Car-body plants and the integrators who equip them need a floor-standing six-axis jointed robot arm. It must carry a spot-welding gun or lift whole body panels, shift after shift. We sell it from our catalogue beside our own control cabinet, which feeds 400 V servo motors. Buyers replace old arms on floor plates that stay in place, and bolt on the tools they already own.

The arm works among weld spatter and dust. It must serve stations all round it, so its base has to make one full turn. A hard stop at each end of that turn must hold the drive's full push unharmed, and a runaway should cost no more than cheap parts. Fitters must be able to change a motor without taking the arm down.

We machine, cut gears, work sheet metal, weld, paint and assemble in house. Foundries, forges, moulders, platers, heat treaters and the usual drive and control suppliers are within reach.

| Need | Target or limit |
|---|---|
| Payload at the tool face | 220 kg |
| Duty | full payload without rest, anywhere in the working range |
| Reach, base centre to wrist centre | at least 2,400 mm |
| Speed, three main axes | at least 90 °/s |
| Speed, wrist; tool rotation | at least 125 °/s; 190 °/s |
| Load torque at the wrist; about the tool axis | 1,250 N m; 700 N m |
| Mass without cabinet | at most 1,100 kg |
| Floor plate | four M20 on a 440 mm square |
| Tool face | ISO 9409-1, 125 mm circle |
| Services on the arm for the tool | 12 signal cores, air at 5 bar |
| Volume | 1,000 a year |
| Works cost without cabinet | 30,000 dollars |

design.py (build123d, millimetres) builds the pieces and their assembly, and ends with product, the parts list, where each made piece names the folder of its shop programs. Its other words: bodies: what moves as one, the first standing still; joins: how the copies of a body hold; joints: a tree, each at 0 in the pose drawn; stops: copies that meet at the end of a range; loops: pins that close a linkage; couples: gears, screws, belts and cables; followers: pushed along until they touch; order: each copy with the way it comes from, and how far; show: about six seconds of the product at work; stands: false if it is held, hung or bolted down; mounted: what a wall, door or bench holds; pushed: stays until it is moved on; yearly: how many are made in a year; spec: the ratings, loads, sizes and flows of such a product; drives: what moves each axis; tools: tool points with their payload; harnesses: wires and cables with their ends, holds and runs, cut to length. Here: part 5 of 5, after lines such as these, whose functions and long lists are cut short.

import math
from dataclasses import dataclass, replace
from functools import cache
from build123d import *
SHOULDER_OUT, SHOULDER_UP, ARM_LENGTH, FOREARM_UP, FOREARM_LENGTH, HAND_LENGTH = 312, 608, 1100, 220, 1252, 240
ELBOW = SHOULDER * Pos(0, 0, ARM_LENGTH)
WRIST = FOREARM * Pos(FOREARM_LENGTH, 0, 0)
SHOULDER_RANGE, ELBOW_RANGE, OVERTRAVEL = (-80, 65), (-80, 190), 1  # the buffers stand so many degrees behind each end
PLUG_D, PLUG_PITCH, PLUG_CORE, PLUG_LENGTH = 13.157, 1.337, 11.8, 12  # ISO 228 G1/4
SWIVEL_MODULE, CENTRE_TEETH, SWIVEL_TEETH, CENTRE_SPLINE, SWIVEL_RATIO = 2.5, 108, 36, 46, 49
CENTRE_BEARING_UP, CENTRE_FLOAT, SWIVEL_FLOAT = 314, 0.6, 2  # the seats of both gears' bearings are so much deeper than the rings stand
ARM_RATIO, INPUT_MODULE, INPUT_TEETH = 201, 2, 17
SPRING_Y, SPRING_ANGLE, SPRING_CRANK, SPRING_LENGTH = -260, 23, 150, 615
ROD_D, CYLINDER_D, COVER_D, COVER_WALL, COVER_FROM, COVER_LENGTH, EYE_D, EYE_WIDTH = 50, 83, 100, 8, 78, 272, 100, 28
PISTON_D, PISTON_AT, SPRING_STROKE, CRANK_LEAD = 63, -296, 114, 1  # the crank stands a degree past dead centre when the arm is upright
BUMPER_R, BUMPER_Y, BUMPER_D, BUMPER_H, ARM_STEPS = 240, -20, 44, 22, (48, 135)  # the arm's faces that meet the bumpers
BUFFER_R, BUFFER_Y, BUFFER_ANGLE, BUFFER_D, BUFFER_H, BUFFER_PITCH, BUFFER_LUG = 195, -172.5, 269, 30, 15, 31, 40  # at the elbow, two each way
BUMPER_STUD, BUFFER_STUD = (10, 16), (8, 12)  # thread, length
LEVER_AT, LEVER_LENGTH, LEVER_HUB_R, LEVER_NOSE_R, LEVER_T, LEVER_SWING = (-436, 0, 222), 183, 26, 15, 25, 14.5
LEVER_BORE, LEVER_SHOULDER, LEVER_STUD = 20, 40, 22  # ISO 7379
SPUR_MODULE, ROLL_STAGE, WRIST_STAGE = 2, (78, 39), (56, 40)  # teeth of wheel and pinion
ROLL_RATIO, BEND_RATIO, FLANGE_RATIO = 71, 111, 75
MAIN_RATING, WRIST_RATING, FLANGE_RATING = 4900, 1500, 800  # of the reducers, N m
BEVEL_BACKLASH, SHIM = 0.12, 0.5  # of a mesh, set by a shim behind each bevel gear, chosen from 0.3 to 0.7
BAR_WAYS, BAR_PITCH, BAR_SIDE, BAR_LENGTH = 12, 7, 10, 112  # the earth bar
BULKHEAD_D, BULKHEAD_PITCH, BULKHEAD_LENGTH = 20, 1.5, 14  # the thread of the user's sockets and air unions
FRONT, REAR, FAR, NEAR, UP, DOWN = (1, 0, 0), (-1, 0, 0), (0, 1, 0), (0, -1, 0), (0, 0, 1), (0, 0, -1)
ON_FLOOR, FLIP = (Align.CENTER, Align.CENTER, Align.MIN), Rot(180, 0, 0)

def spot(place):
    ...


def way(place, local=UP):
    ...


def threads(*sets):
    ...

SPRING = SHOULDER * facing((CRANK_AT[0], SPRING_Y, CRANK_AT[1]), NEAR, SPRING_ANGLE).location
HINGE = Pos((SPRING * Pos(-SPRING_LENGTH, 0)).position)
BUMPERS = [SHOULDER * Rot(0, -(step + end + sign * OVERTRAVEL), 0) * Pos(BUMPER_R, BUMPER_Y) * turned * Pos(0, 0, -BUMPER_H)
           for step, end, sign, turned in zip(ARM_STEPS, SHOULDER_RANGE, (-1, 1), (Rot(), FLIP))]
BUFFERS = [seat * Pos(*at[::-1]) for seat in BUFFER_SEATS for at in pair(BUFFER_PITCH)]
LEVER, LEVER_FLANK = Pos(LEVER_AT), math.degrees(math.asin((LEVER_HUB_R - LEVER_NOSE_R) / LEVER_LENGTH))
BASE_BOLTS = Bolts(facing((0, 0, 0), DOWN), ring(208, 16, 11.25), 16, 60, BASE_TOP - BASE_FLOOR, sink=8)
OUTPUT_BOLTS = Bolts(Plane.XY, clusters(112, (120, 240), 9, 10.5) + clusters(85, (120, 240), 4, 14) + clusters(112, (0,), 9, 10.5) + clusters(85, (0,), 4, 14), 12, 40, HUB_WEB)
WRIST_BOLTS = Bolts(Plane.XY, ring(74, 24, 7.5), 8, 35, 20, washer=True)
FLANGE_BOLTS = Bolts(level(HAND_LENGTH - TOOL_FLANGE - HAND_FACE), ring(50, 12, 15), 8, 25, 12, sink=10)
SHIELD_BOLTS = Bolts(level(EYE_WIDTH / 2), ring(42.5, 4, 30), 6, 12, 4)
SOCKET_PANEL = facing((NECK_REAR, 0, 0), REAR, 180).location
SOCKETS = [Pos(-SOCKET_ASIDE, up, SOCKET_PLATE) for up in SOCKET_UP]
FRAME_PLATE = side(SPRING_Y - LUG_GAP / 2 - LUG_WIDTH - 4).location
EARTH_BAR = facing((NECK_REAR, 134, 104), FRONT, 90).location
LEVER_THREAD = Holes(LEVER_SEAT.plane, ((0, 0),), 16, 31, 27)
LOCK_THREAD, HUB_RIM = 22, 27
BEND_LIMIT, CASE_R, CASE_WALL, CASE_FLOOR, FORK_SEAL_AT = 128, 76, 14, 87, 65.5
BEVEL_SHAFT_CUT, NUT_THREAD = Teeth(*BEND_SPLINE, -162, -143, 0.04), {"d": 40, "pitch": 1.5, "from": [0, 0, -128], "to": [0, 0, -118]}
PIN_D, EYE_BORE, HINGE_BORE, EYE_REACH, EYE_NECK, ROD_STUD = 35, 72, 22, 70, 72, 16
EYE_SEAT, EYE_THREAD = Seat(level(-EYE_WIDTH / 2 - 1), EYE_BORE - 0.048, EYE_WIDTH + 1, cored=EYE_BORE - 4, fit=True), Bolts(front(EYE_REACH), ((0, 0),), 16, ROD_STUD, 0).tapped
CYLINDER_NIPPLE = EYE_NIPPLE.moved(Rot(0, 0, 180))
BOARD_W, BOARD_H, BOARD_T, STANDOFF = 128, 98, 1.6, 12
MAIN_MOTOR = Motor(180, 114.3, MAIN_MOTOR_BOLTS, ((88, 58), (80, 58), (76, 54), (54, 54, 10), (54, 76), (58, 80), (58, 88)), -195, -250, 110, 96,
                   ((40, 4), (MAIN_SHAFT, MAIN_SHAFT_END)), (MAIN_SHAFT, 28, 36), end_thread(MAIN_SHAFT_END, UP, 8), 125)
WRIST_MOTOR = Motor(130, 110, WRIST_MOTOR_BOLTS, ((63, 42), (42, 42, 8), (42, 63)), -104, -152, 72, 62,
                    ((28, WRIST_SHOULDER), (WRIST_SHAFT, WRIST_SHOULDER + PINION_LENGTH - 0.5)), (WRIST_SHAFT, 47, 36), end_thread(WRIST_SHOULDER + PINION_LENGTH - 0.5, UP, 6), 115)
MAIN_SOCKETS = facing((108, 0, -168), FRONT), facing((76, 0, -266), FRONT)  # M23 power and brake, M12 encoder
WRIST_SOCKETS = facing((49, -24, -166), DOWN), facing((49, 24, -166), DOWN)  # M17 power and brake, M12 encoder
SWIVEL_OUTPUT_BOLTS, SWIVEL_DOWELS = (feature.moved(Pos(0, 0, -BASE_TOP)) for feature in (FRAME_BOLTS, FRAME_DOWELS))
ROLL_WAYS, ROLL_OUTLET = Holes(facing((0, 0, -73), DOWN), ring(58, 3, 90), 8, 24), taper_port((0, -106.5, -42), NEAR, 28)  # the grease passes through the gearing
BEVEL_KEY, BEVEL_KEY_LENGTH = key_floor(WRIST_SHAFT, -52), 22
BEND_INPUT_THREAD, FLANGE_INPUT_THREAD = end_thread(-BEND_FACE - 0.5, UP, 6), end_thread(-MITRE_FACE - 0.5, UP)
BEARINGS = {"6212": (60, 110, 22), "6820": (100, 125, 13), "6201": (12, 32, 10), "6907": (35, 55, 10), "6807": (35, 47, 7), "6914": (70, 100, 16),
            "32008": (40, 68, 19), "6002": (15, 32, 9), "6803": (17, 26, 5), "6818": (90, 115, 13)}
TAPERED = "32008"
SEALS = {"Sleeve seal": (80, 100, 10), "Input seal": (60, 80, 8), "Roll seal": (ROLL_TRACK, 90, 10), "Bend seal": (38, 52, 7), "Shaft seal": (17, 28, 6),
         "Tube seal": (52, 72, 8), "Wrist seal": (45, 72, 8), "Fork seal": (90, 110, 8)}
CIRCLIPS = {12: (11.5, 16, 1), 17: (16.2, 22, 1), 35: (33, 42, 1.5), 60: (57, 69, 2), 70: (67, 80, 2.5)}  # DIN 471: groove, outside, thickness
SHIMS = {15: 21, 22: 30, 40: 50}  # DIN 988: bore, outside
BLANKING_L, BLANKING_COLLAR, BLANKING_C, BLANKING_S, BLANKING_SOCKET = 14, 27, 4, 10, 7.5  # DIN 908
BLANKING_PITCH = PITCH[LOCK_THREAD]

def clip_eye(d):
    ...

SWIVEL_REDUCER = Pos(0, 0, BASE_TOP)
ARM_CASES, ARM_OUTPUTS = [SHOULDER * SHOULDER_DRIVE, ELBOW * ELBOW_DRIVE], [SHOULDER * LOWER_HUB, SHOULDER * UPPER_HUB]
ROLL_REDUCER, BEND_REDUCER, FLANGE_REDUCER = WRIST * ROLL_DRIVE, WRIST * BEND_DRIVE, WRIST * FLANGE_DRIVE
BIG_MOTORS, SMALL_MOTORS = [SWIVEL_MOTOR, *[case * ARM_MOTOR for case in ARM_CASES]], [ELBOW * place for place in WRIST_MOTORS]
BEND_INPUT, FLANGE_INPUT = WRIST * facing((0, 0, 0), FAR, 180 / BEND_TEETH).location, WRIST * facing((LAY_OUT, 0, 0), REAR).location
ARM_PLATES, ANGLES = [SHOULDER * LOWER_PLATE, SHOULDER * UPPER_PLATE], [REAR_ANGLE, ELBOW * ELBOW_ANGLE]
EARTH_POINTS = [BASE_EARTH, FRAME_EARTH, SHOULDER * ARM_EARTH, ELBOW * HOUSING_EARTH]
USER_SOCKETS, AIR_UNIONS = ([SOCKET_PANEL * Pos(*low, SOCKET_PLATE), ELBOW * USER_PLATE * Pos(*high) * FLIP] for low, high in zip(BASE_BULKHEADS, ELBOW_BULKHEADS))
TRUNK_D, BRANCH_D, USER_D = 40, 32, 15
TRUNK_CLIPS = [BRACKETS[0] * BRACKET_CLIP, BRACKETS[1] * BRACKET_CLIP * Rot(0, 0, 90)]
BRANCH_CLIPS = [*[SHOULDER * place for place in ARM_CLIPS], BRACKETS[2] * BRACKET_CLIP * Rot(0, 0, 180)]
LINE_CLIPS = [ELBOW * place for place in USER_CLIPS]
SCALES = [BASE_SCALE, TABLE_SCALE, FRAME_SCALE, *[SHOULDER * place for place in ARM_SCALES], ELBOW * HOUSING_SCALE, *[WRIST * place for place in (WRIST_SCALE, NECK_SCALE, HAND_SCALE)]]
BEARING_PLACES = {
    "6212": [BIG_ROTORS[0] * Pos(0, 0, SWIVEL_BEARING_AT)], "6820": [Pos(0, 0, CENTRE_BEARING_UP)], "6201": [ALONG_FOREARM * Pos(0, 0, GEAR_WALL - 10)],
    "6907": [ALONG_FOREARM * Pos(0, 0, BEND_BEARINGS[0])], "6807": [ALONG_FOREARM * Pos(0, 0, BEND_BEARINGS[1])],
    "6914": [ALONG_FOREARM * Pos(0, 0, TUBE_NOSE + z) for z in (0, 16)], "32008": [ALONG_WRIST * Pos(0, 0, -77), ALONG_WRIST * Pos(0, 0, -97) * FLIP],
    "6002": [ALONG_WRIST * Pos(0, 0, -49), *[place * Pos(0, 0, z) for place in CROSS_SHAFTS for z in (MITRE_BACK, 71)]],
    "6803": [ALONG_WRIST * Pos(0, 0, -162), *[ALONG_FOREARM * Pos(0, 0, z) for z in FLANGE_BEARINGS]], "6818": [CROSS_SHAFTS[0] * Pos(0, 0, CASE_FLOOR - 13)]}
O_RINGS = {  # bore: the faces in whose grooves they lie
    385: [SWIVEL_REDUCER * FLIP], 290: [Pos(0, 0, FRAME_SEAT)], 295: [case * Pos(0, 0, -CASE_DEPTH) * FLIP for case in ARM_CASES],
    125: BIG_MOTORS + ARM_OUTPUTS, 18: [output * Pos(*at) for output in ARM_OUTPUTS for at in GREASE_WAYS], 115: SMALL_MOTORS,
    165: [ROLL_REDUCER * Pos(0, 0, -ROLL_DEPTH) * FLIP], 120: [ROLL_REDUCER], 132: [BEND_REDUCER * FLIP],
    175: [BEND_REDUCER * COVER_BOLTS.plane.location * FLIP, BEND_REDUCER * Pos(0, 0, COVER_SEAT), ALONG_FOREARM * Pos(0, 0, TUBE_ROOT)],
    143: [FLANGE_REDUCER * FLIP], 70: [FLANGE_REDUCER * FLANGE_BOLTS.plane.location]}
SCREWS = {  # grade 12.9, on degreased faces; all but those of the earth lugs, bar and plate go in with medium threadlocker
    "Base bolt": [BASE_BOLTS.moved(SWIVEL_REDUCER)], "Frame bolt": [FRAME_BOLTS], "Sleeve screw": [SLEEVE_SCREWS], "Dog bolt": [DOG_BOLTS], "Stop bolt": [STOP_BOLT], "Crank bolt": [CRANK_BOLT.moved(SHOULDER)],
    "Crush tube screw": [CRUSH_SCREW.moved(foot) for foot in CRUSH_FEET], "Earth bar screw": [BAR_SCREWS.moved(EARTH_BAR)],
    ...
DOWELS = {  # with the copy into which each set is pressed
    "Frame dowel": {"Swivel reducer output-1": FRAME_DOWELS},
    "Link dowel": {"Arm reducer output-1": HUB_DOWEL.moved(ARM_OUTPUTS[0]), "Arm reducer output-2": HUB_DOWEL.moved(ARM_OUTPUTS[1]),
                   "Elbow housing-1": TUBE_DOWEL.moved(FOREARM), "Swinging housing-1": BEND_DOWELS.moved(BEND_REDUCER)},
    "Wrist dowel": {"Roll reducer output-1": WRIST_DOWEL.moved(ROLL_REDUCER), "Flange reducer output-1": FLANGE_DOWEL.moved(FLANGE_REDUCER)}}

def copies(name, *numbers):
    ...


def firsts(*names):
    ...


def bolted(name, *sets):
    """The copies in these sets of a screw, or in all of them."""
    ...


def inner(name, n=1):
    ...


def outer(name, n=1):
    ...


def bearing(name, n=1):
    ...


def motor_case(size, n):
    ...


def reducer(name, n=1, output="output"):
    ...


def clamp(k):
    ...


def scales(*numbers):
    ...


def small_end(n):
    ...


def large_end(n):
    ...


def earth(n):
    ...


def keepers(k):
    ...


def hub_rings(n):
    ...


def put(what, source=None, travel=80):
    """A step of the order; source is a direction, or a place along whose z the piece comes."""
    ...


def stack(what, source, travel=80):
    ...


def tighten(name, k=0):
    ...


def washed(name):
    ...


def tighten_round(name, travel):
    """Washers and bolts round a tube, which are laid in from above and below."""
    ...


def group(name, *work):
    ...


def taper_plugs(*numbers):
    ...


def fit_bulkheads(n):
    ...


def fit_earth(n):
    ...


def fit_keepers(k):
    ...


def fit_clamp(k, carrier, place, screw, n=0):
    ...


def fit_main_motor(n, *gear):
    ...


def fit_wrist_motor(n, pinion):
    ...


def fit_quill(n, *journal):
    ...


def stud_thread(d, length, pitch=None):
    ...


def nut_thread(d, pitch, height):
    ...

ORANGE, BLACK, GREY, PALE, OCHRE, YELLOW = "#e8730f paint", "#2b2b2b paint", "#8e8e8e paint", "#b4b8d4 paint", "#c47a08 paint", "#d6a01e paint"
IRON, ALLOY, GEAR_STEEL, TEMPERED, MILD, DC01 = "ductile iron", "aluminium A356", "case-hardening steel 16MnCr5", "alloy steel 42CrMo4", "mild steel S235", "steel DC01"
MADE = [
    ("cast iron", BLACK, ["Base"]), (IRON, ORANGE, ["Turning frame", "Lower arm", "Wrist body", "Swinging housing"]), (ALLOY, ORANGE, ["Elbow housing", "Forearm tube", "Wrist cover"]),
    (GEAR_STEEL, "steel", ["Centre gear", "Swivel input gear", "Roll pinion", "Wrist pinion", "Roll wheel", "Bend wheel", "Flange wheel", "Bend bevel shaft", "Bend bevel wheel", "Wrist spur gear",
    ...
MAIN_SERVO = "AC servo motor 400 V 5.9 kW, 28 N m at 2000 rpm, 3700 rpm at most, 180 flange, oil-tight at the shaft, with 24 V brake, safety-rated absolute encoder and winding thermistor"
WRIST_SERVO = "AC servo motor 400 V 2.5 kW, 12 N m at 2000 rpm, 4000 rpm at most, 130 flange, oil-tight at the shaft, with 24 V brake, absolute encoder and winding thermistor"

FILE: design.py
UNITS = [  # name, material, and for each part its finish, grams and tapped holes
    (MAIN_SERVO, "steel", {"Main motor stator": ("#5c5c5c paint", 13600), "Main motor rotor": ("steel", 6200, MAIN_MOTOR.thread),
                           "Main motor brake": ("#5c5c5c paint", 3400), "Main motor encoder": ("black paint", 500)}),
    (WRIST_SERVO, "steel", {"Wrist motor stator": ("#1c1c1c paint", 5200), "Wrist motor rotor": ("steel", 2200, WRIST_MOTOR.thread),
                            "Wrist motor brake": ("#303030 paint", 1800), "Wrist motor encoder": ("black paint", 300)}),
    (f"hollow cycloidal reducer, ratio {SWIVEL_RATIO}, {MAIN_RATING} N m", "steel", {
        "Swivel reducer case": (ORANGE, 40000, BASE_BOLTS.tapped), "Swivel reducer output": ("steel", 70000, SWIVEL_OUTPUT_BOLTS.tapped), "Swivel reducer input": ("steel", 1100)}),
    (f"cycloidal reducer, ratio {ARM_RATIO}, {MAIN_RATING} N m", "steel", {
        "Arm reducer case": (ORANGE, 12500), "Arm reducer output": ("steel", 43000, OUTPUT_BOLTS.tapped), "Arm reducer input": ("steel", 500)}),
    (f"hollow cycloidal reducer, ratio {ROLL_RATIO}, {WRIST_RATING} N m", "steel", {
        "Roll reducer case": (YELLOW, 8000, ROLL_OUTLET), "Roll reducer output": ("steel", 7000, WRIST_BOLTS.tapped), "Roll reducer input": ("steel", 400)}),
    (f"cycloidal reducer, ratio {BEND_RATIO}, {WRIST_RATING} N m", "steel", {
        "Bend reducer case": ("steel", 3300), "Bend reducer carrier": ("steel", 6500), "Bend reducer input": ("steel", 350, BEND_INPUT_THREAD)}),
    (f"cycloidal reducer, ratio {FLANGE_RATIO}, {FLANGE_RATING} N m", "steel", {
        "Flange reducer case": (OCHRE, 4500), "Flange reducer output": (OCHRE, 3700, FLANGE_BOLTS.tapped), "Flange reducer input": ("steel", 100, FLANGE_INPUT_THREAD)}),
    (f"nitrogen gas spring with eye and M16 stud, 140 bar, 44 kN, piston {PISTON_D}, rod {ROD_D}, stroke {SPRING_STROKE}", "steel", {
        "Gas spring cylinder": ("zinc steel", 5600, replace(SHIELD_BOLTS.tapped, thread=EYE_WIDTH), CYLINDER_NIPPLE), "Gas spring rod": ("zinc steel", 1900)})]

pieces = {name: {"folder": name.lower().replace(" ", "_"), "material": material, "finish": finish} for material, finish, names in MADE for name in names}
pieces["Bend bevel shaft"]["threads"] = [{"male": True, **NUT_THREAD}]
pieces |= {name: {"bought": unit, "material": material, "finish": finish, "grams": grams, "threads": threads(*tapped)} for unit, material, parts in UNITS for name, (finish, grams, *tapped) in parts.items()}
pieces["Gas spring rod"]["threads"] = [{"male": True, "d": EYE_THREAD.d, "pitch": EYE_THREAD.pitch, "from": [EYE_REACH - SPRING_LENGTH, 0, 0], "to": [EYE_REACH - SPRING_LENGTH - ROD_STUD, 0, 0]}]
pieces |= {name: {"bought": f"ISO4762 M{sets[0].size}x{sets[0].length}", "finish": "blackened steel"} for name, sets in SCREWS.items()}
pieces |= {f"Bearing {name} {part}": {"bought": f"{'matched taper roller' if name == TAPERED else 'sealed ball'} bearing {name}, {d} x {outside} x {width}", "material": "bearing steel 100Cr6", "finish": "ground steel"}
           for name, (d, outside, width) in BEARINGS.items() for part in ("inner", "outer")}
pieces |= {f"Spherical bearing {part}": {"bought": f"sealed spherical roller bearing BS2-2207-2RS, {PIN_D} x {EYE_BORE} x {EYE_WIDTH}", "material": "bearing steel 100Cr6", "finish": "ground steel"} for part in ("inner", "outer")}
pieces |= {name: {"bought": "rotary shaft seal {} x {} x {}, type A, fkm".format(*sizes), "material": "rubber FKM", "finish": "black rubber"} for name, sizes in SEALS.items()}  # their lips run at up to 12 m/s
pieces |= {name.replace("bolt", "washer"): {"bought": f"ISO7089 M{sets[0].size}", "finish": "blackened steel"} for name, sets in SCREWS.items() if sets[0].washer}
pieces |= {name: {"bought": f"hardened dowel pin {pins.d} m6 x {pins.length}, steel, ISO 8734", "material": "bearing steel 100Cr6", "finish": "ground steel"} for name, sets in DOWELS.items() for pins in sets.values()}
pieces |= {f"Shim {bore}": {"bought": f"shim ring DIN988 {bore} x {outside} x {SHIM}, chosen at assembly", "material": DC01, "finish": "steel"} for bore, outside in SHIMS.items()}
pieces |= {f"O-ring {bore}": {"bought": f"ORING {bore}x{cord}", "material": "rubber NBR"} for cord, sizes in ((2, (32, 48)), (3, (53, 75, *O_RINGS))) for bore in sizes}
pieces |= {f"Circlip {d}": {"bought": f"shaft circlip DIN 471 {d} x {sizes[2]}", "material": "spring steel", "finish": "blackened steel", "flexible": True} for d, sizes in CIRCLIPS.items()}
pieces |= {
    "Bevel key": {"bought": f"parallel key DIN6885 A 6 x 6 x {BEVEL_KEY_LENGTH}", "material": "steel C45", "finish": "steel"},
    "Large end washer": {"bought": "shaft end washer 6.4 x 28 x 3", "material": "steel C45", "finish": "blackened steel"},
    "Small end washer": {"bought": "shaft end washer 5.3 x 20 x 2", "material": "steel C45", "finish": "blackened steel"},
    "Earth lock washer": {"bought": "serrated lock washer DIN6798 A 6.4, over the earth lug", "material": "spring steel", "finish": "zinc steel"},
    "Earth bar": {"bought": f"brass earth bar {BAR_SIDE} x {BAR_SIDE}, {BAR_WAYS} screw terminals for 10 mm2", "material": "brass C360", "finish": "brass"},
    "Grub screw": {"bought": "ISO4026 M3x8", "finish": "blackened steel"},
    "Lock nut": {"bought": "self-locking bearing lock nut KMK 8, M40x1.5", "material": "steel C45", "finish": "steel", "threads": nut_thread(40, 1.5, 9)},

    "Grease plug": {"bought": "screw plug DIN908 G1/4, steel, hexagon socket 6, with captive sealing ring", "material": MILD, "finish": "zinc steel", "threads": stud_thread(PLUG_D, PLUG_LENGTH, PLUG_PITCH)},
    "Taper plug": {"bought": "taper screw plug DIN906 R1/4, steel, hexagon socket 7", "material": MILD, "finish": "zinc steel", "threads": stud_thread(PLUG_D, 10, PLUG_PITCH)},
    "Grease nipple": {"bought": "grease nipple DIN71412 A M6", "material": MILD, "finish": "zinc steel", "threads": stud_thread(6, 6)},
    "Blanking plug": {"bought": "screw plug DIN908 M22x1.5, steel, hexagon socket 10", "material": MILD, "finish": "zinc steel", "grams": 51.3,
                      "threads": [stud_thread(LOCK_THREAD, BLANKING_L)[0] | {"from": [0, 0, -1.5 * BLANKING_PITCH]}]},
    "Bumper": {"bought": f"polyurethane buffer {BUMPER_D} x {BUMPER_H} with M{BUMPER_STUD[0]} stud", "material": "TPU", "finish": "#e6e628 plastic", "grams": 60, "threads": stud_thread(*BUMPER_STUD)},
    "Elbow bumper": {"bought": f"polyurethane buffer {BUFFER_D} x {BUFFER_H} with M{BUFFER_STUD[0]} stud", "material": "TPU", "finish": "black plastic", "grams": 15, "threads": stud_thread(*BUFFER_STUD)},
    "Lever screw": {"bought": f"hexagon socket shoulder screw {LEVER_BORE} x {LEVER_SHOULDER}, M16, steel 12.9, ISO 7379", "material": TEMPERED, "finish": "blackened steel", "threads": stud_thread(LEVER_THREAD.d, LEVER_STUD)},
    "Standoff": {"bought": "hexagon standoff M3 x 12, tapped through", "material": "brass C360", "finish": "brass", "threads": nut_thread(3, 0.5, STANDOFF)},
    "Base socket": {"bought": "heavy-duty modular bulkhead connector, size 24 B, 46 crimp contacts, leading earth contact and screen clamp frame, 500 V, 40 A for the main motors, 16 A for the rest", "material": "aluminium A380", "finish": GREY, "grams": 380},
    "User socket": {"bought": "M23 panel socket, 17 contacts, 160 V 8 A, M20x1.5", "material": "brass C360", "finish": "nickel", "grams": 70, "threads": stud_thread(BULKHEAD_D, BULKHEAD_LENGTH, BULKHEAD_PITCH)},
    "Air union": {"bought": "push-in bulkhead union for 8 mm hose, 10 bar, M20x1.5", "material": "brass C360", "finish": "nickel", "threads": stud_thread(BULKHEAD_D, BULKHEAD_LENGTH, BULKHEAD_PITCH)},
    "Panel nut": {"bought": "thin lock nut M20x1.5, 24 across flats", "material": "brass C360", "finish": "nickel", "threads": nut_thread(BULKHEAD_D, BULKHEAD_PITCH, 4)},
    **{f"{name} clip": {"bought": f"P-clip {d} mm, band 20 wide, rubber-lined steel, M6", "material": "zinc steel", "finish": "zinc steel", "grams": grams}
       for name, d, grams in (("Trunk", TRUNK_D, 40), ("Branch", BRANCH_D, 34), ("Line", USER_D, 20))}}

bodies = {
    "base": ["Base-1"],
    "stop lever": ["Stop lever-1"],
    "frame": [*firsts("Turning frame", "Swivel reducer output", "Cable sleeve", "O-ring 75", "O-ring 290", "O-ring 295", "Swivel dog", "Stop pin", "Stop bolt", "Frame plate", "Clamp angle", "Arm reducer case", "Input seal", "Hinge pin"),
              *motor_case("Main", 1), *motor_case("Main", 2), *copies("O-ring 125", 1, 2), outer("6212"), outer("6820"), *copies("Hinge block", 1, 2), *copies("Hinge spacer", 1, 2), *copies("Bumper", 1, 2), *copies("Frame dowel", 1, 2),
              "Spherical bearing inner-2", "Taper plug-2", "Cable bracket-2", "Trunk clip-2", "Clip screw-2", *clamp(0), *clamp(1), *scales(2, 3), *bolted("Frame bolt"), *bolted("Sleeve screw"), *bolted("Dog bolt"),
              *bolted("Case bolt", 0), *bolted("Main motor bolt", 0, 1), *bolted("Hinge bolt"), *bolted("Frame plate screw"), *bolted("Angle screw", 0), *bolted("Bracket screw", 0), *earth(2)],
    "lower arm": [*firsts("Lower arm", "Crank pin", "Crank bolt", "Retaining plate", "Spherical bearing inner"), *copies("Arm reducer output", 1, 2), *hub_rings(1), *hub_rings(2), *copies("Arm plate", 1, 2),
                  *copies("Blanking plug", 1, 2, 3), *copies("Grease plug", 1, 2, 3, 4, 5), *copies("Branch clip", 1, 2), *copies("Clip screw", 3, 4), *clamp(2), *clamp(3), *scales(4, 5),
                  *copies("Elbow bumper", 1, 2, 3, 4), *copies("Link dowel", 1, 2), *bolted("Hub bolt"), *bolted("Retainer bolt"), *bolted("Arm plate screw"), *earth(3)],
    "spring cylinder": [*firsts("Gas spring cylinder", "Spring cover", "Spherical bearing outer", "Grease nipple"), *copies("Eye shield", 1, 2), *copies("Grub screw", 1, 2, 3), *bolted("Shield screw")],
    "spring rod": ["Gas spring rod-1", "Rod eye-1", "Spherical bearing outer-2", "Grease nipple-2"],
    "upper arm": [*firsts("Elbow housing", "Forearm tube", "Box cover", "Connector plate", "Guide hoop", "Roll reducer case", "Roll seal", "Tube seal", "O-ring 165"), "Arm reducer case-2", "Input seal-2", "O-ring 295-2",
                  "O-ring 125-3", "Clamp angle-2", "Cable bracket-3", "Branch clip-3", *copies("Line clip", 1, 2), *copies("Clip screw", 5, 6), *copies("Hoop foot", 1, 2), *copies("O-ring 115", 1, 2, 3), *copies("Grease plug", 6, 7),
                  "O-ring 175-3", *copies("Taper plug", 3, 4, 5), *motor_case("Main", 3), *motor_case("Wrist", 1), *motor_case("Wrist", 2), *motor_case("Wrist", 3), outer("6201"), outer("6914"), outer("6914", 2), *clamp(4), *scales(6),
                  *bolted("Case bolt", 1), *bolted("Main motor bolt", 2), *bolted("Wrist motor bolt"), *bolted("Tube bolt"), *bolted("Roll case bolt"), *bolted("Cover screw", 1),
                  *bolted("Plate screw", 1), *bolted("Angle screw", 1), *bolted("Bracket screw", 1, 2), *earth(4), *keepers(1), *bolted("Hoop bolt"),
                  *washed("Tube bolt"), "Link dowel-3", "User socket-2", "Air union-2", *copies("Panel nut", 3, 4)],
    "wrist": [*firsts("Wrist body", "Roll reducer output", "Bearing cartridge", "Wrist seal", "Bend reducer carrier", "Bearing quill", "O-ring 120", "O-ring 132", "O-ring 53", "Wrist dowel"), *copies("Taper plug", 6, 7), *washed("Wrist bolt"),
              outer("32008"), outer("32008", 2), inner("6818"), outer("6002", 2), outer("6002", 3), *scales(7, 8), *bolted("Wrist bolt"), *bolted("Carrier bolt"), *bolted("Quill bolt", 0)],
    "hand": [*firsts("Swinging housing", "Bend reducer case", "Wrist cover", "Gear lid", "Lid gasket", "Flange reducer case", "Fork seal", "O-ring 143"), "Bearing quill-2", outer("6818"), outer("6002", 4), outer("6002", 5),
             "O-ring 53-2", *copies("O-ring 175", 1, 2), *copies("Grease plug", 8, 9, 10, 11, 12), *scales(9), *bolted("Cover bolt"), *bolted("Hand bolt"), *bolted("Quill bolt", 1), *bolted("Lid screw"),
             *washed("Cover bolt"), *copies("Link dowel", 4, 5), *copies("Taper plug", 8, 9)],
    "flange": [*firsts("Tool flange", "Flange reducer output", "O-ring 70"), "Wrist dowel-2", *bolted("Flange bolt")],
    "centre gear": [*firsts("Centre gear", "Swivel reducer input"), inner("6820")],
    "rotor 1": [*firsts("Main motor rotor", "Swivel input gear", "Swivel gear bolt", "Circlip 60"), inner("6212")],
    "rotor 2": ["Main motor rotor-2", *firsts("Arm input gear", "Input gear bolt", "Arm reducer input")],
    "rotor 3": ["Main motor rotor-3", "Arm input gear-2", "Input gear bolt-2", "Arm reducer input-2"],
    "rotor 4": ["Wrist motor rotor-1", "Roll pinion-1", *large_end(1)],
    "rotor 5": ["Wrist motor rotor-2", "Wrist pinion-1", *large_end(2)],
    "rotor 6": ["Wrist motor rotor-3", "Wrist pinion-2", *large_end(3)],
    "shaft 4": [*firsts("Roll wheel", "Roll tube", "O-ring 48", "Roll reducer input", "Circlip 70", "Bend seal"), inner("6914"), inner("6914", 2), outer("6907"), outer("6807"), *keepers(0)],
    "shaft 5": [*firsts("Bend tube", "O-ring 32", "Bend wheel", "Circlip 35", "Shaft seal", "Bend coupling", "Bend bevel shaft", "Shim 40", "Lock nut"),
                inner("6907"), inner("6807"), inner("32008"), inner("32008", 2), outer("6002"), *[outer("6803", n) for n in (1, 2, 3)]],
    "shaft 6": [*firsts("Flange shaft", "Flange wheel", "Flange coupling", "Stub shaft", "Mitre gear", "Shim 15", "Circlip 12"), *copies("Circlip 17", 1, 2, 3), *small_end(1),
                inner("6201"), inner("6002"), *[inner("6803", n) for n in (1, 2, 3)]],
    "input 5": [*firsts("Bend reducer input", "Bend bevel wheel", "Shim 22", "Bevel key"), *large_end(4)],
    "cross shaft": ["Cross shaft-1", "Mitre gear-2", "Shim 15-2", "Wrist spur gear-1", *small_end(2), *small_end(5), inner("6002", 2), inner("6002", 3)],
    "lay shaft": ["Cross shaft-2", "Mitre gear-3", "Shim 15-3", "Wrist spur gear-2", *small_end(3), *small_end(6), inner("6002", 4), inner("6002", 5)],
    "input 6": ["Flange reducer input-1", "Mitre gear-4", "Shim 15-4", *small_end(4)]}

SEATED = [  # bearing, copy, shaft, housing; None where the outer ring slides home
    ("6212", 1, "Swivel input gear-1", None), ("6820", 1, "Centre gear-1", None), ("6201", 1, "Flange shaft-1", None), ("6807", 1, "Bend tube-1", None),
    ("6907", 1, "Bend tube-1", "Roll wheel-1"), *[("6914", n, "Roll wheel-1", "Forearm tube-1") for n in (1, 2)], *[("32008", n, "Bend bevel shaft-1", "Bearing cartridge-1") for n in (1, 2)],
    *[(name, 1, "Stub shaft-1", "Bend bevel shaft-1") for name in ("6002", "6803")], *[("6002", n, f"Cross shaft-{n // 2}", f"Bearing quill-{n // 2}") for n in (2, 3, 4, 5)],
    *[("6803", n, "Flange shaft-1", None) for n in (2, 3)], ("6818", 1, "Bearing quill-1", None)]
# Inner rings that a circlip or an end washer holds are a push fit up to 35 mm; the oversize of the seals' rubber cases isn't drawn
PRESSED = [
    *[fit for name, n, on, within in SEATED for fit in ((inner(name, n), on), (outer(name, n), within)) if all(fit)],
    *[(f"{name}-{n}", host) for name, sets in DOWELS.items() for n, host in enumerate((host for host, pins in sets.items() for _ in pins.points), 1)],
    ("Sleeve seal-1", "Base-1"), ("Input seal-1", "Turning frame-1"), ("Input seal-2", "Elbow housing-1"), ("Roll seal-1", "Forearm tube-1"), ("Tube seal-1", "Forearm tube-1"), ("Bend seal-1", "Roll wheel-1"),
    ("Shaft seal-1", "Bend tube-1"), ("Fork seal-1", "Swinging housing-1"), ("Wrist seal-1", "Bearing cartridge-1"), ("Bearing cartridge-1", "Wrist body-1"), ("Crank pin-1", "Lower arm-1"),
    ("Hinge pin-1", "Hinge block-1"), ("Hinge pin-1", "Hinge block-2"), ("Spherical bearing inner-2", "Hinge pin-1"),
    ("Spherical bearing outer-1", "Gas spring cylinder-1"), ("Spherical bearing outer-2", "Rod eye-1")]


def hinge(name, on, place, axis, moves=None, **more):
    return {"name": name, "type": "hinge", "on": on, "moves": moves or name, "at": spot(place), "axis": axis, **more}


def step_down(stage):
    return stage[0] / stage[1]


def geared(follows, drive, ratio, *between, **more):
    return {"follows": follows, "drive": drive, "ratio": ratio, "between": between, **more}


# The controller ends each range, and brakes an axis that nears its end too fast. Behind it stand the stop lever of axis 1 and the bumpers
# of axes 2 and 3; the bumpers catch an axis that is jogged past its end or sinks with its brake released, and are replaced after a crash
joints = [
    hinge("swivel", "base", SWIVEL_REDUCER, UP, "frame", range=[-180, 180]),
    hinge("shoulder", "frame", ARM_CASES[0], NEAR, "lower arm", range=SHOULDER_RANGE),  # the controller's 10 to 155
    hinge("elbow", "lower arm", ARM_CASES[1], NEAR, "upper arm", range=ELBOW_RANGE),  # the controller also keeps the sum of axes 2 and 3 within 10 to 280
    hinge("roll", "upper arm", ROLL_REDUCER, FRONT, "wrist", range=[-360, 360]),
    hinge("bend", "wrist", WRIST, NEAR, "hand", range=[-BEND_LIMIT, BEND_LIMIT]),
    hinge("flange", "hand", FLANGE_REDUCER, FRONT, range=[-360, 360]),
    hinge("stop lever", "base", LEVER, UP, range=[-LEVER_SWING, LEVER_SWING], holds_by="load"),
    hinge("spring eye", "lower arm", SPRING, NEAR, "spring cylinder"),
    {"name": "spring stroke", "type": "slide", "on": "spring cylinder", "moves": "spring rod", "at": spot(SPRING), "axis": way(SPRING, FRONT), "range": [-3, SPRING_STROKE]},  # the arm uses 0 to 105
    hinge("centre gear", "frame", Pos(0, 0, CENTRE_BEARING_UP), UP), hinge("rotor 1", "frame", BIG_MOTORS[0], UP),
    hinge("rotor 2", "frame", BIG_MOTORS[1], NEAR), hinge("rotor 3", "upper arm", BIG_MOTORS[2], NEAR),
    *[hinge(f"rotor {n}", "upper arm", place, FRONT) for n, place in enumerate(SMALL_MOTORS, 4)],
    hinge("shaft 4", "upper arm", BEARING_PLACES["6914"][0], FRONT), hinge("shaft 5", "wrist", BEARING_PLACES["32008"][0], FRONT), hinge("shaft 6", "wrist", BEARING_PLACES["6002"][0], FRONT),
    hinge("input 5", "wrist", BEND_REDUCER, NEAR), hinge("cross shaft", "wrist", BEARING_PLACES["6002"][1], FAR),
    hinge("lay shaft", "hand", BEARING_PLACES["6002"][3], FAR), hinge("input 6", "hand", FLANGE_REDUCER, FRONT)]

# Each couple follows one axis. In truth the roll carries shafts 5 and 6 round, and the bend the cross shaft,
# and the controller turns motors 5 and 6 along by as much
couples = [
    geared("centre gear", "swivel", -SWIVEL_RATIO, "Swivel reducer input-1", "Swivel reducer output-1", unit=True),
    geared("rotor 1", "centre gear", -CENTRE_TEETH / SWIVEL_TEETH, "Swivel input gear-1", "Centre gear-1"),
    geared("rotor 2", "shoulder", ARM_RATIO, "Arm reducer input-1", "Arm reducer output-1", unit=True),
    geared("rotor 3", "elbow", -ARM_RATIO, "Arm reducer input-2", "Arm reducer output-2", unit=True),
    geared("shaft 4", "roll", ROLL_RATIO, "Roll reducer input-1", "Roll reducer output-1", unit=True),
    geared("rotor 4", "shaft 4", -step_down(ROLL_STAGE), "Roll pinion-1", "Roll wheel-1"),
    geared("input 5", "bend", -BEND_RATIO, "Bend reducer input-1", "Bend reducer case-1", unit=True),
    geared("shaft 5", "input 5", 1, "Bend bevel shaft-1", "Bend bevel wheel-1"),
    geared("rotor 5", "shaft 5", -step_down(WRIST_STAGE), "Wrist pinion-1", "Bend wheel-1"),
    geared("input 6", "flange", FLANGE_RATIO, "Flange reducer input-1", "Flange reducer output-1", unit=True),
    geared("lay shaft", "input 6", -1, "Mitre gear-3", "Mitre gear-4"),
    geared("cross shaft", "lay shaft", -1, "Wrist spur gear-1", "Wrist spur gear-2"),
    geared("shaft 6", "cross shaft", 1, "Mitre gear-1", "Mitre gear-2"),
    geared("rotor 6", "shaft 6", -step_down(WRIST_STAGE), "Wrist pinion-2", "Flange wheel-1")]


def drive(joint, size, n, ratio, rating, speed, efficiency=0.85, **more):
    rated = min(rating, {"Main": 28, "Wrist": 12}[size] * ratio * efficiency)
    return {"joint": joint, "by": [f"{size} motor stator-{n}", f"{size} motor rotor-{n}"], "rated": round(rated), "peak": round(2.5 * rated), "speed": speed, "brake": True, **more}


drives = [
    drive("swivel", "Main", 1, SWIVEL_RATIO * CENTRE_TEETH / SWIVEL_TEETH, MAIN_RATING, 120),
    # The motor alone. The gas spring takes 8,300 of the 10,400 N m at full reach (62 kN on a lever of 135). With the arm right back and the forearm
    # down, or the forearm flung over, it leaves up to 5,200 (5,700 with the load 250 out): under half the peak, for passing through; the brake holds there
    drive("shoulder", "Main", 2, ARM_RATIO, MAIN_RATING, 105),
    drive("elbow", "Main", 3, ARM_RATIO, MAIN_RATING, 110),
    drive("roll", "Wrist", 1, ROLL_RATIO * step_down(ROLL_STAGE), WRIST_RATING, 145),
    drive("bend", "Wrist", 2, BEND_RATIO * step_down(WRIST_STAGE), WRIST_RATING, 145, 0.8, **{"with": "roll"}),
    drive("flange", "Wrist", 3, FLANGE_RATIO * step_down(WRIST_STAGE), FLANGE_RATING, 220, 0.75, **{"with": "bend"})]  # it turns with the roll too

order = [
    # Axis 1
    group("base", put("Base-1"), *stack(["Sleeve seal-1", "O-ring 385-1", reducer("Swivel")], UP, 120), tighten("Base bolt")), put("@base"),
    *stack(["Stop lever-1", "Lever screw-1", copies("Crush tube", 1, 2), bolted("Crush tube screw"), copies("Frame dowel", 1, 2), "Centre gear-1", bearing("6820"), "O-ring 290-1"], UP),
    group("frame", put("Turning frame-1"), put("Swivel dog-1", DOWN), tighten("Dog bolt"), put("Stop pin-1", DOWN), tighten("Stop bolt"), put("Input seal-1", FAR),
          *[put(f"Bumper-{n}", place, 40) for n, place in enumerate(BUMPERS, 1)]),
    put("@frame", UP, 120), tighten("Frame bolt"),
    group("sleeve", put("Cable sleeve-1"), put("O-ring 75-1", DOWN, 220)), put("@sleeve", UP, 220), tighten("Sleeve screw"),
    group("swivel gear", put("Swivel input gear-1"), *stack([bearing("6212"), "Circlip 60-1"], UP)), *fit_main_motor(1, "@swivel gear", "Swivel gear bolt-1"),
    *fit_earth(2), put("Cable bracket-2", UP), tighten("Bracket screw", 0), put("Trunk clip-2", TRUNK_CLIPS[1], 30), tighten("Clip screw", 1),
    # Axes 2 and 3
    group("lower arm", put("Lower arm-1"), put("Crank pin-1", NEAR), tighten("Crank bolt"), *[put(f"Elbow bumper-{n}", place, 16) for n, place in enumerate(BUFFERS, 1)]),
    *stack(["O-ring 295-1", reducer("Arm", 1)], NEAR, 160), tighten("Case bolt", 0), *stack([["Link dowel-1", *hub_rings(1)], "@lower arm"], NEAR, 420), tighten("Hub bolt", 0),
    *fit_main_motor(2, "Arm input gear-1", "Input gear bolt-1"),
    group("hoop", put("Guide hoop-1"), put(copies("Hoop foot", 1, 2), FAR)),
    group("elbow", put("Elbow housing-1"), put("Input seal-2", FAR), *stack(["O-ring 295-2", reducer("Arm", 2)], NEAR, 120), tighten("Case bolt", 1), put(["Link dowel-2", *hub_rings(2)], NEAR),
          put("Link dowel-3", FRONT), put("@hoop", NEAR, 140), tighten("Hoop bolt")),
    put("@elbow", FAR, 200), tighten("Hub bolt", 1), *fit_main_motor(3, "Arm input gear-2", "Input gear bolt-2"),
    # The forearm, built on a bench with its nested shafts; the shaft seals go on over their cones afterwards
    group("shaft 6", put("Flange shaft-1"), *stack([bearing("6803", 2), "Circlip 17-2"], REAR, 100)),
    group("shaft 5", put("Bend tube-1"), put("@shaft 6", REAR, 950), *stack([bearing("6803", 3), "Circlip 17-3"], FRONT, 100), put("Shaft seal-1", REAR)),
    group("roll wheel", put("Roll wheel-1"), *stack(["Bend seal-1", bearing("6907")], REAR), *fit_keepers(0), *stack([bearing("6914"), bearing("6914", 2), "Circlip 70-1"], FRONT)),
    group("shaft 4", put("Roll tube-1"), put("O-ring 48-1", REAR)),
    group("forearm", put("Forearm tube-1"), *stack(["Roll seal-1", "@roll wheel"], REAR), *fit_keepers(1), put("Grease plug-7", UP),
          put("@shaft 4", FRONT, 850), put("Tube seal-1", FRONT, 120), put("@shaft 5", FRONT, 950), *stack(["Bend wheel-1", "Circlip 35-1", "Flange wheel-1", bearing("6201"), "Circlip 12-1"], REAR, 100)),
    *stack(["O-ring 175-3", "@forearm"], FRONT, 200), *tighten_round("Tube bolt", 80),
    *stack(["O-ring 165-1", reducer("Roll")], FRONT, 120), tighten("Roll case bolt"),
    *stack([bearing("6807"), "O-ring 32-1", "Flange coupling-1", "Bend coupling-1", ["Wrist dowel-1", "O-ring 120-1"]], FRONT, 120),
    # The wrist, in units built on a bench; each shim is chosen from the measured mounting distance
    group("cartridge", put("Bearing cartridge-1"), *stack([bearing("32008"), "Shim 40-1", "Bend bevel shaft-1"], FRONT, 120), *stack([bearing("32008", 2), "Lock nut-1", bearing("6803")], REAR, 130),
          *stack(["Stub shaft-1", bearing("6002")], FRONT, 180), *stack(["Circlip 17-1", "Wrist seal-1"], REAR), *stack(["Shim 15-1", "Mitre gear-1", *small_end(1)], FRONT)),
    group("bend reducer", put(reducer("Bend", output="carrier")), *stack(["O-ring 132-1", "O-ring 175-1", "Shim 22-1"], FAR),
          {"put": ["Bevel key-1"], "path": [way(BEND_INPUT, (5, 0, 0)), [0, 40, 0]]}, *stack(["Bend bevel wheel-1", *large_end(4)], FAR)),
    group("flange reducer", put(reducer("Flange")), put("Wrist dowel-2", FRONT), *stack(["O-ring 143-1", "Shim 15-4", "Mitre gear-4", *small_end(4)], REAR)),
    group("wrist body", put("Wrist body-1"), put("@cartridge", REAR, 220), *taper_plugs(6, 7)), put("@wrist body", FRONT, 120), *tighten_round("Wrist bolt", 40),
    group("hand", put("Swinging housing-1"), put("Fork seal-1", FAR), put(copies("Link dowel", 4, 5), NEAR)), put("@hand", FRONT, 220),
    put("@bend reducer", NEAR), tighten("Carrier bolt"), *stack(["O-ring 175-2", "Wrist cover-1", washed("Cover bolt")], NEAR), tighten("Cover bolt"),
    *fit_quill(1, bearing("6818")), *fit_quill(2), *stack(["Wrist spur gear-1", *small_end(5), "Wrist spur gear-2", *small_end(6), "Lid gasket-1", "Gear lid-1"], FAR), tighten("Lid screw"),
    put("@flange reducer", FRONT), tighten("Hand bolt"), *stack(["O-ring 70-1", "Tool flange-1"], FRONT), tighten("Flange bolt"),
    *fit_wrist_motor(1, "Roll pinion-1"), *fit_wrist_motor(2, "Wrist pinion-1"), *fit_wrist_motor(3, "Wrist pinion-2"),
    put(copies("Grease plug", 1, 2, 3, 4, 5, 6, 8, 9, 10, 11, 12) + copies("Blanking plug", 1, 2, 3), NEAR), *taper_plugs(1, 2, 3, 4, 5, 8, 9),
    *[step for n, place in enumerate(SCALES) for step in (put(f"Zero scale-{n + 1}", place, 30), tighten("Scale screw", n))],
    # The gas spring goes onto its crank pin and swings down behind the lugs, where the hinge bolts draw it in
    group("gas spring", put(["Gas spring cylinder-1", "Gas spring rod-1"]), *stack(firsts("Spring cover", "Rod eye"), way(SPRING, REAR), 520), put(copies("Grub screw", 1, 2, 3), FAR),
          *stack([[f"Spherical bearing {part}-{n}" for part in ("inner", "outer")] for n in (1, 2)], NEAR), put("Grease nipple-1", way(SPRING, NEAR), 20), put("Grease nipple-2", way(SPRING, FAR), 20),
          put("Eye shield-1", NEAR), tighten("Shield screw", 0), put("Eye shield-2", FAR), tighten("Shield screw", 1),
          *stack(firsts("Hinge pin", "Hinge spacer", "Hinge block"), NEAR, 100), *stack(["Hinge spacer-2", "Hinge block-2"], FAR)),
    {**put("@gas spring", NEAR, 160), "turn": {"at": spot(SPRING), "axis": FAR, "angle": 20}}, tighten("Hinge bolt", 0), tighten("Hinge bolt", 1), put("Retaining plate-1", NEAR), tighten("Retainer bolt"),
    # Fittings, harness and covers. Clips and earth screws are only started here, and tightened once the harness lies
    *fit_clamp(0, "Clamp angle-1", ANGLES[0], "Angle screw"), *fit_clamp(1, "Frame plate-1", FRAME_PLATE, "Frame plate screw"),
    *fit_clamp(2, "Arm plate-1", ARM_PLATES[0], "Arm plate screw"), *fit_clamp(3, "Arm plate-2", ARM_PLATES[1], "Arm plate screw", 1), *fit_clamp(4, "Clamp angle-2", ANGLES[1], "Angle screw", 1),
    put("Connector plate-1", FAR), tighten("Plate screw", 1), *fit_bulkheads(2), put("Box cover-1", FRONT), tighten("Cover screw", 1),
    put(copies("Line clip", 1, 2), FAR, 30), tighten("Clip screw", 5), tighten("Bracket screw", 2),
    *fit_earth(1), *fit_earth(3), *fit_earth(4), put("Cable bracket-3", FAR), tighten("Bracket screw", 1),
    *[step for n, place in enumerate(BRANCH_CLIPS) for step in (put(f"Branch clip-{n + 1}", place, 40), tighten("Clip screw", n + 2))],
    group("socket plate", put("Socket plate-1"), put(copies("Base socket", 1, 2), REAR), tighten("Socket screw", 0), tighten("Socket screw", 1),
          *fit_bulkheads(1), put("Earth bar-1", FRONT), tighten("Earth bar screw"), put("Cable bracket-1", FRONT), tighten("Plate screw", 2), put("Trunk clip-1", FAR), tighten("Clip screw", 0)),
    put("@socket plate", REAR, 200), tighten("Panel screw", 0), put("Rear hood-1", REAR), tighten("Panel screw", 1),
    group("battery cover", put("Side cover-1"), put(copies("Standoff", 1, 2, 3, 4), FAR), tighten("Board screw", 0), put("Battery board-1", FAR), tighten("Board screw", 1)),
    put("@battery cover", NEAR), tighten("Cover screw", 0), put("Earth plate-1", NEAR), tighten("Plate screw", 0)]

# The controller stands in a cabinet of its own and is plugged into the two base sockets.
#   Motors    400 V three-phase from one servo amplifier each, behind two contactors that the stop chain opens:
#             16 A (40 A peak) on axes 1 to 3, 7.5 A (19 A peak) on axes 4 to 6; power socket, cores U, V and W
#             of one jacketed, screened PUR cable to each motor, which the plug's gland seals
#             The cabinet holds the mains breaker; each amplifier trips on overload, and on the thermistor that its encoder reports
#   Earth     from the power socket's leading contact to the earth bar; from there one core to each motor, and one wire each
#             to a bare, faced boss on base, turning frame, lower arm and elbow housing
#   Brakes    24 V from the cabinet's brake relays, which drop with the stop chain: 1.2 A and 0.8 A; a pair in each motor cable
#   Encoders  5 V, 0.12 A and RS-485 from the servo board; signal socket, twisted pairs in one screened cable each
#   Limits    a safety unit apart from the servo board also reads encoders 2 and 3, and opens the stop chain when either axis is too fast to stop short of its bumpers
#   Back-up   3.6 V from one cell each on the battery board, on the third pair; the controller watches the cells at the signal socket
#   Tool      a screened cable of twelve cores for 24 V, 1 A and one air hose for 5 bar, from the socket plate to the elbow's connector plate
#   Screens   clamped all round in the shell of each plug. Where its jacket ends, that of a motor cable is spliced to its earth core; the drain
#             wires of the others have pins of their own, and go on to the cabinet's earth
MOTORS = [("Main", n, place) for n, place in enumerate(BIG_MOTORS, 1)] + [("Wrist", n, place) for n, place in enumerate(SMALL_MOTORS, 1)]
ANGLED_PLUGS = {"power 1": FRONT, "encoder 1": FRONT, "power 2": FAR, "encoder 2": DOWN, "power 3": (0, 0.6, 0.8), "encoder 3": NEAR}
PHASES, MOTOR_EARTH = {1: ("U", "black"), 2: ("V", "brown"), 6: ("W", "grey")}, 3  # pin: net, colour; the third place of a 5 + PE servo insert is its leading earth contact
BRAKE = {4: ("BRAKE+", "red"), 5: ("BRAKE-", "blue")}
ENCODER_SUPPLY, ENCODER_DATA, BACK_UP = {1: ("5V_", "brown"), 2: ("0V_", "white")}, {3: ("DATA+", "green"), 4: ("DATA-", "yellow")}, {5: ("BAT", "pink"), 6: ("GND", "grey")}
EARTHS = {"earth base": NEAR, "earth frame": REAR, "earth arm": DOWN, "earth elbow": UP}  # the way each wire leaves
LEADING_EARTH = 47


def clip(name, place, d):
    return {"by": name, "at": spot(place * clip_eye(d)), "along": way(place, FAR)}


def base_pin(axis, pin):
    """Each axis has six pins in a row of a base socket."""
    return 6 * (axis - 1) + pin


def cores(axis, pins, amps, size=""):
    return [[f"{net}{axis}", str(base_pin(axis, pin)), str(pin), f"{colour} {size}".strip(), amps] for pin, (net, colour) in pins.items()]


def screen(net, first, second):
    return [net, str(first), str(second), "bare", 0]


ends = {name: {"on": "Socket plate-1", "drawn": f"Base socket-{n}", "by": f"heavy-duty {LEADING_EARTH}", "amps": amps, "mm2": section, "keyed": f"coding pin {n}", "at": spot(SOCKET_PANEL * place * Pos(0, 0, -18)), "out": FRONT}
        for n, (name, amps, section, place) in enumerate(zip(("power", "signal"), (40, 16), (6, 2.5), SOCKETS), 1)}
ends |= {"cells": {"board": "Battery board-1", "ref": "J1"},
         "jackets": {"by": "strip", "at": spot(TRUNK_CLIPS[0] * clip_eye(TRUNK_D) * Pos(0, -50)), "along": REAR},
         "earth bar": {"on": "Earth bar-1", "by": "ferrule", "pitch": BAR_PITCH, "at": spot(EARTH_BAR * Pos(0, 0, BAR_SIDE)), "out": FRONT, "row": UP, "after": "Earth bar-1"}}
ends |= {name: {"on": f"Earth screw-{n}", "by": "ring M6", "at": spot(place), "out": out, "row": way(place)} for n, ((name, out), place) in enumerate(zip(EARTHS.items(), EARTH_POINTS), 1)}
for n, (where, panel) in enumerate((("base", "Socket plate-1"), ("elbow", "Connector plate-1")), 1):
    socket, union = (places[n - 1] * FLIP * Pos(0, 0, BULKHEAD_LENGTH) for places in (USER_SOCKETS, AIR_UNIONS))
    ends[f"user {where}"] = {"on": panel, "drawn": f"User socket-{n}", "by": "M23 17", "at": spot(socket), "out": way(socket), "fitted_in_place": True}  # crimp contacts, pushed in from behind
    ends[f"air {where}"] = {"on": f"Air union-{n}", "by": "fitting", "at": spot(union), "out": way(union)}
wires = [["PE", f"earth bar.{k}", end, f"{size} mm2 green-yellow PTFE flex 600 V"]
         for k, (end, size) in enumerate([*[(f"{name}.1", 4) for name in EARTHS], (f"power.{LEADING_EARTH}", 6)], len(MOTORS) + 1)]
leads = [{"kind": "PU hose 8x5", "d": 8, "from": "air base", "to": "air elbow"},
         {"kind": "12x0.25 screened robot cable", "d": 7.9, "from": "user base", "to": "user elbow", "cores": [*[[f"USER{pin}", str(pin), str(pin), "white", 1] for pin in range(1, 13)], screen("SCREEN", 17, 17)]}]
for axis, (size, n, place) in enumerate(MOTORS, 1):
    large = size == "Main"
    for use, part, plug, socket in zip(("power", "encoder"), ("stator", "encoder") if large else ("brake", "brake"), ("M23 6" if large else "M17 6", "M12 8"), MAIN_SOCKETS if large else WRIST_SOCKETS):
        ends[f"{use} {axis}"] = {"on": f"{size} motor {part}-{n}", "by": plug, "at": spot(place * socket.location), "out": way(place * socket.location), "keyed": f"sleeve marked for axis {axis}"}
    section, d, phase, brake = (4, 11, 16, 1.2) if large else (1.5, 9, 7.5, 0.8)
    earth_core = str(base_pin(axis, MOTOR_EARTH))
    leads += [{"kind": f"4x{section}+2x0.5 screened robot cable, PTFE cores, PUR jacket, 600 V, screen clamped in the shell and spliced to the earth core", "d": d, "from": "jackets", "to": f"power {axis}",
               "cores": [*cores(axis, PHASES, phase), ["PE", earth_core, str(MOTOR_EARTH), "green-yellow", 0], *cores(axis, BRAKE, brake, "0.5 mm2")]},
              {"kind": "6x0.34 screened robot cable, twisted pairs", "d": 6.5, "from": "signal", "to": f"encoder {axis}",
               "cores": [*cores(axis, ENCODER_SUPPLY, 0.12), *cores(axis, ENCODER_DATA, 0.02), *cores(axis, BACK_UP, 0.001), screen(f"SCREEN{axis}", base_pin(7, axis), 8)]}]
    wires += [[f"{net}{axis}", f"jackets.{base_pin(axis, pin)}", f"power.{base_pin(axis, pin)}", f"{core} mm2 {colour} PTFE flex 600 V", amps]
              for pins, core, amps in ((PHASES, section, phase), (BRAKE, 0.5, brake)) for pin, (net, colour) in pins.items()]
    wires += [["PE", f"jackets.{earth_core}", f"earth bar.{axis}", f"{section} mm2 green-yellow PTFE flex 600 V"]]
    wires += [[f"{net}{axis}", f"cells.{2 * axis + pin - 6}", f"signal.{base_pin(axis, pin)}", f"AWG24 {colour}", 0.001] for pin, (net, colour) in BACK_UP.items()]
for name, side_out in ANGLED_PLUGS.items():
    ends[name]["exit"] = side_out

harnesses = [{
    "name": "Arm harness", "after": "@socket plate", "ends": ends, "wires": wires, "cables": leads,
    "holds": {"base": clip("Trunk clip-1", TRUNK_CLIPS[0], TRUNK_D), "frame": clip("Trunk clip-2", TRUNK_CLIPS[1], TRUNK_D),
              **{name: clip(f"Branch clip-{n}", place, BRANCH_D) for n, (name, place) in enumerate(zip(("arm low", "arm high", "elbow"), BRANCH_CLIPS), 1)},
              **{name: clip(f"Line clip-{n}", place, USER_D) for n, (name, place) in enumerate(zip(("gear case", "box"), LINE_CLIPS), 1)},
              "fork": {"at": spot(ELBOW * Pos(-212, 30, 24)), "along": UP}},
    "runs": [
        ["base", 50, "jackets"], ["jackets", 110, "power"], ["jackets", 190, "earth bar"], ["base", 165, "signal"], ["base", 210, "air base"], ["base", 210, "user base"],
        ["earth base", 75, "earth bar"], ["earth frame", 245, "frame"], ["earth arm", 95, "arm low"], ["earth elbow", 220, "elbow"],
        {"via": ["base", 430, [-190, -50, 60], [-70, -140, 42], "cells"], "cover": "braid"},
        # Up through the hollow of axis 1 the cables lie greased and loose side by side, so that each twists by itself from clip to clip
        ["base", 990, [-200, 0, 58], [-110, 0, 36], [-30, 0, 66], [0, 0, 140], [-5, -5, 340], [-5, -5, 430], [25, 25, 510], [90, 90, 535], "frame"],
        ["frame", 185, "power 1"], ["frame", 230, "encoder 1"], ["frame", 570, [175, 370, 490], [180, 440, 550], "power 2"], ["frame", 175, "encoder 2"],
        # A loop round the motor of axis 2, and one round that of axis 3, each in a sleeve against chafing and spatter
        {"via": ["frame", 1000, [135, 360, 610], [130, 290, 770], [260, 70, 920], "arm low"], "cover": "sleeve"}, ["arm low", 60, "arm high"],
        {"via": ["arm high", 1110, [250, 20, 1320], [60, 130, 1340], [-20, 260, 1450], [80, 270, 1590], "elbow"], "cover": "sleeve"},
        ["elbow", 165, "fork"], ["fork", 455, [80, 60, 1840], [95, 150, 1880], [145, 200, 1820], "power 3"], ["elbow", 380, [130, 40, 1680], [150, 130, 1750], "encoder 3"],
        ["fork", 325, "power 4"], ["fork", 375, "encoder 4"], ["fork", 310, "power 5"], ["fork", 365, "encoder 5"], ["fork", 185, "power 6"], ["fork", 235, "encoder 6"],
        ["fork", 420, [190, 150, 1800], "gear case"], ["gear case", 195, "box"], ["box", 210, [540, 115, 1680], [530, 152, 1622], "user elbow"], ["box", 195, "air elbow"]]}]

product = {
    "name": "Six-axis 220 kg robot with gas-spring shoulder",
    "yearly": 1000,
    "pieces": pieces,
    "bodies": bodies,
    "joins": [[*fit, "press"] for fit in PRESSED] + [["Guide hoop-1", foot, "weld"] for foot in copies("Hoop foot", 1, 2)],
    "joints": joints,
    "stops": [{"joint": "stop lever", "at": at, "between": ["Stop lever-1", f"Crush tube-{n}"]} for n, at in enumerate((-LEVER_SWING, LEVER_SWING), 1)],
    "followers": [{"joint": "stop lever", "between": ["Stop lever-1", "Stop pin-1"], "pushed": True}],
    "loops": [{"between": ["spring rod", "frame"], "at": spot(HINGE), "axis": NEAR}],
    "couples": couples,
    "drives": drives,
    "tools": [{"on": "Tool flange-1", "at": spot(WRIST * Pos(HAND_LENGTH, 0, 0)), "payload_kg": 220}],
    "harnesses": harnesses,
    "order": order,
    "show": [
        {"move": {"swivel": -50, "shoulder": -40, "elbow": 5, "bend": -55}, "seconds": 1.3},
        {"move": {"shoulder": 10, "elbow": 15, "bend": -90, "flange": 90}, "seconds": 1},
        {"move": {"swivel": 60, "shoulder": -25, "elbow": 30, "roll": 90, "bend": 60, "flange": -120}, "seconds": 1.6},
        {"move": {"shoulder": -45, "elbow": 45, "roll": -45, "bend": 30, "flange": 60}, "seconds": 1.2},
        {"move": {"swivel": 0, "shoulder": 0, "elbow": 0, "roll": 0, "bend": 0, "flange": 0}, "seconds": 1.2}],
    "stands": False,
    "mounted": ["Base-1"],  # by four M20 anchors
    "spec": {"grams": 955000, "flows": [{"of": "air", "bar": 5, "in": spot(AIR_UNIONS[0]), "out": spot(AIR_UNIONS[1]), "bore": 5}]}}
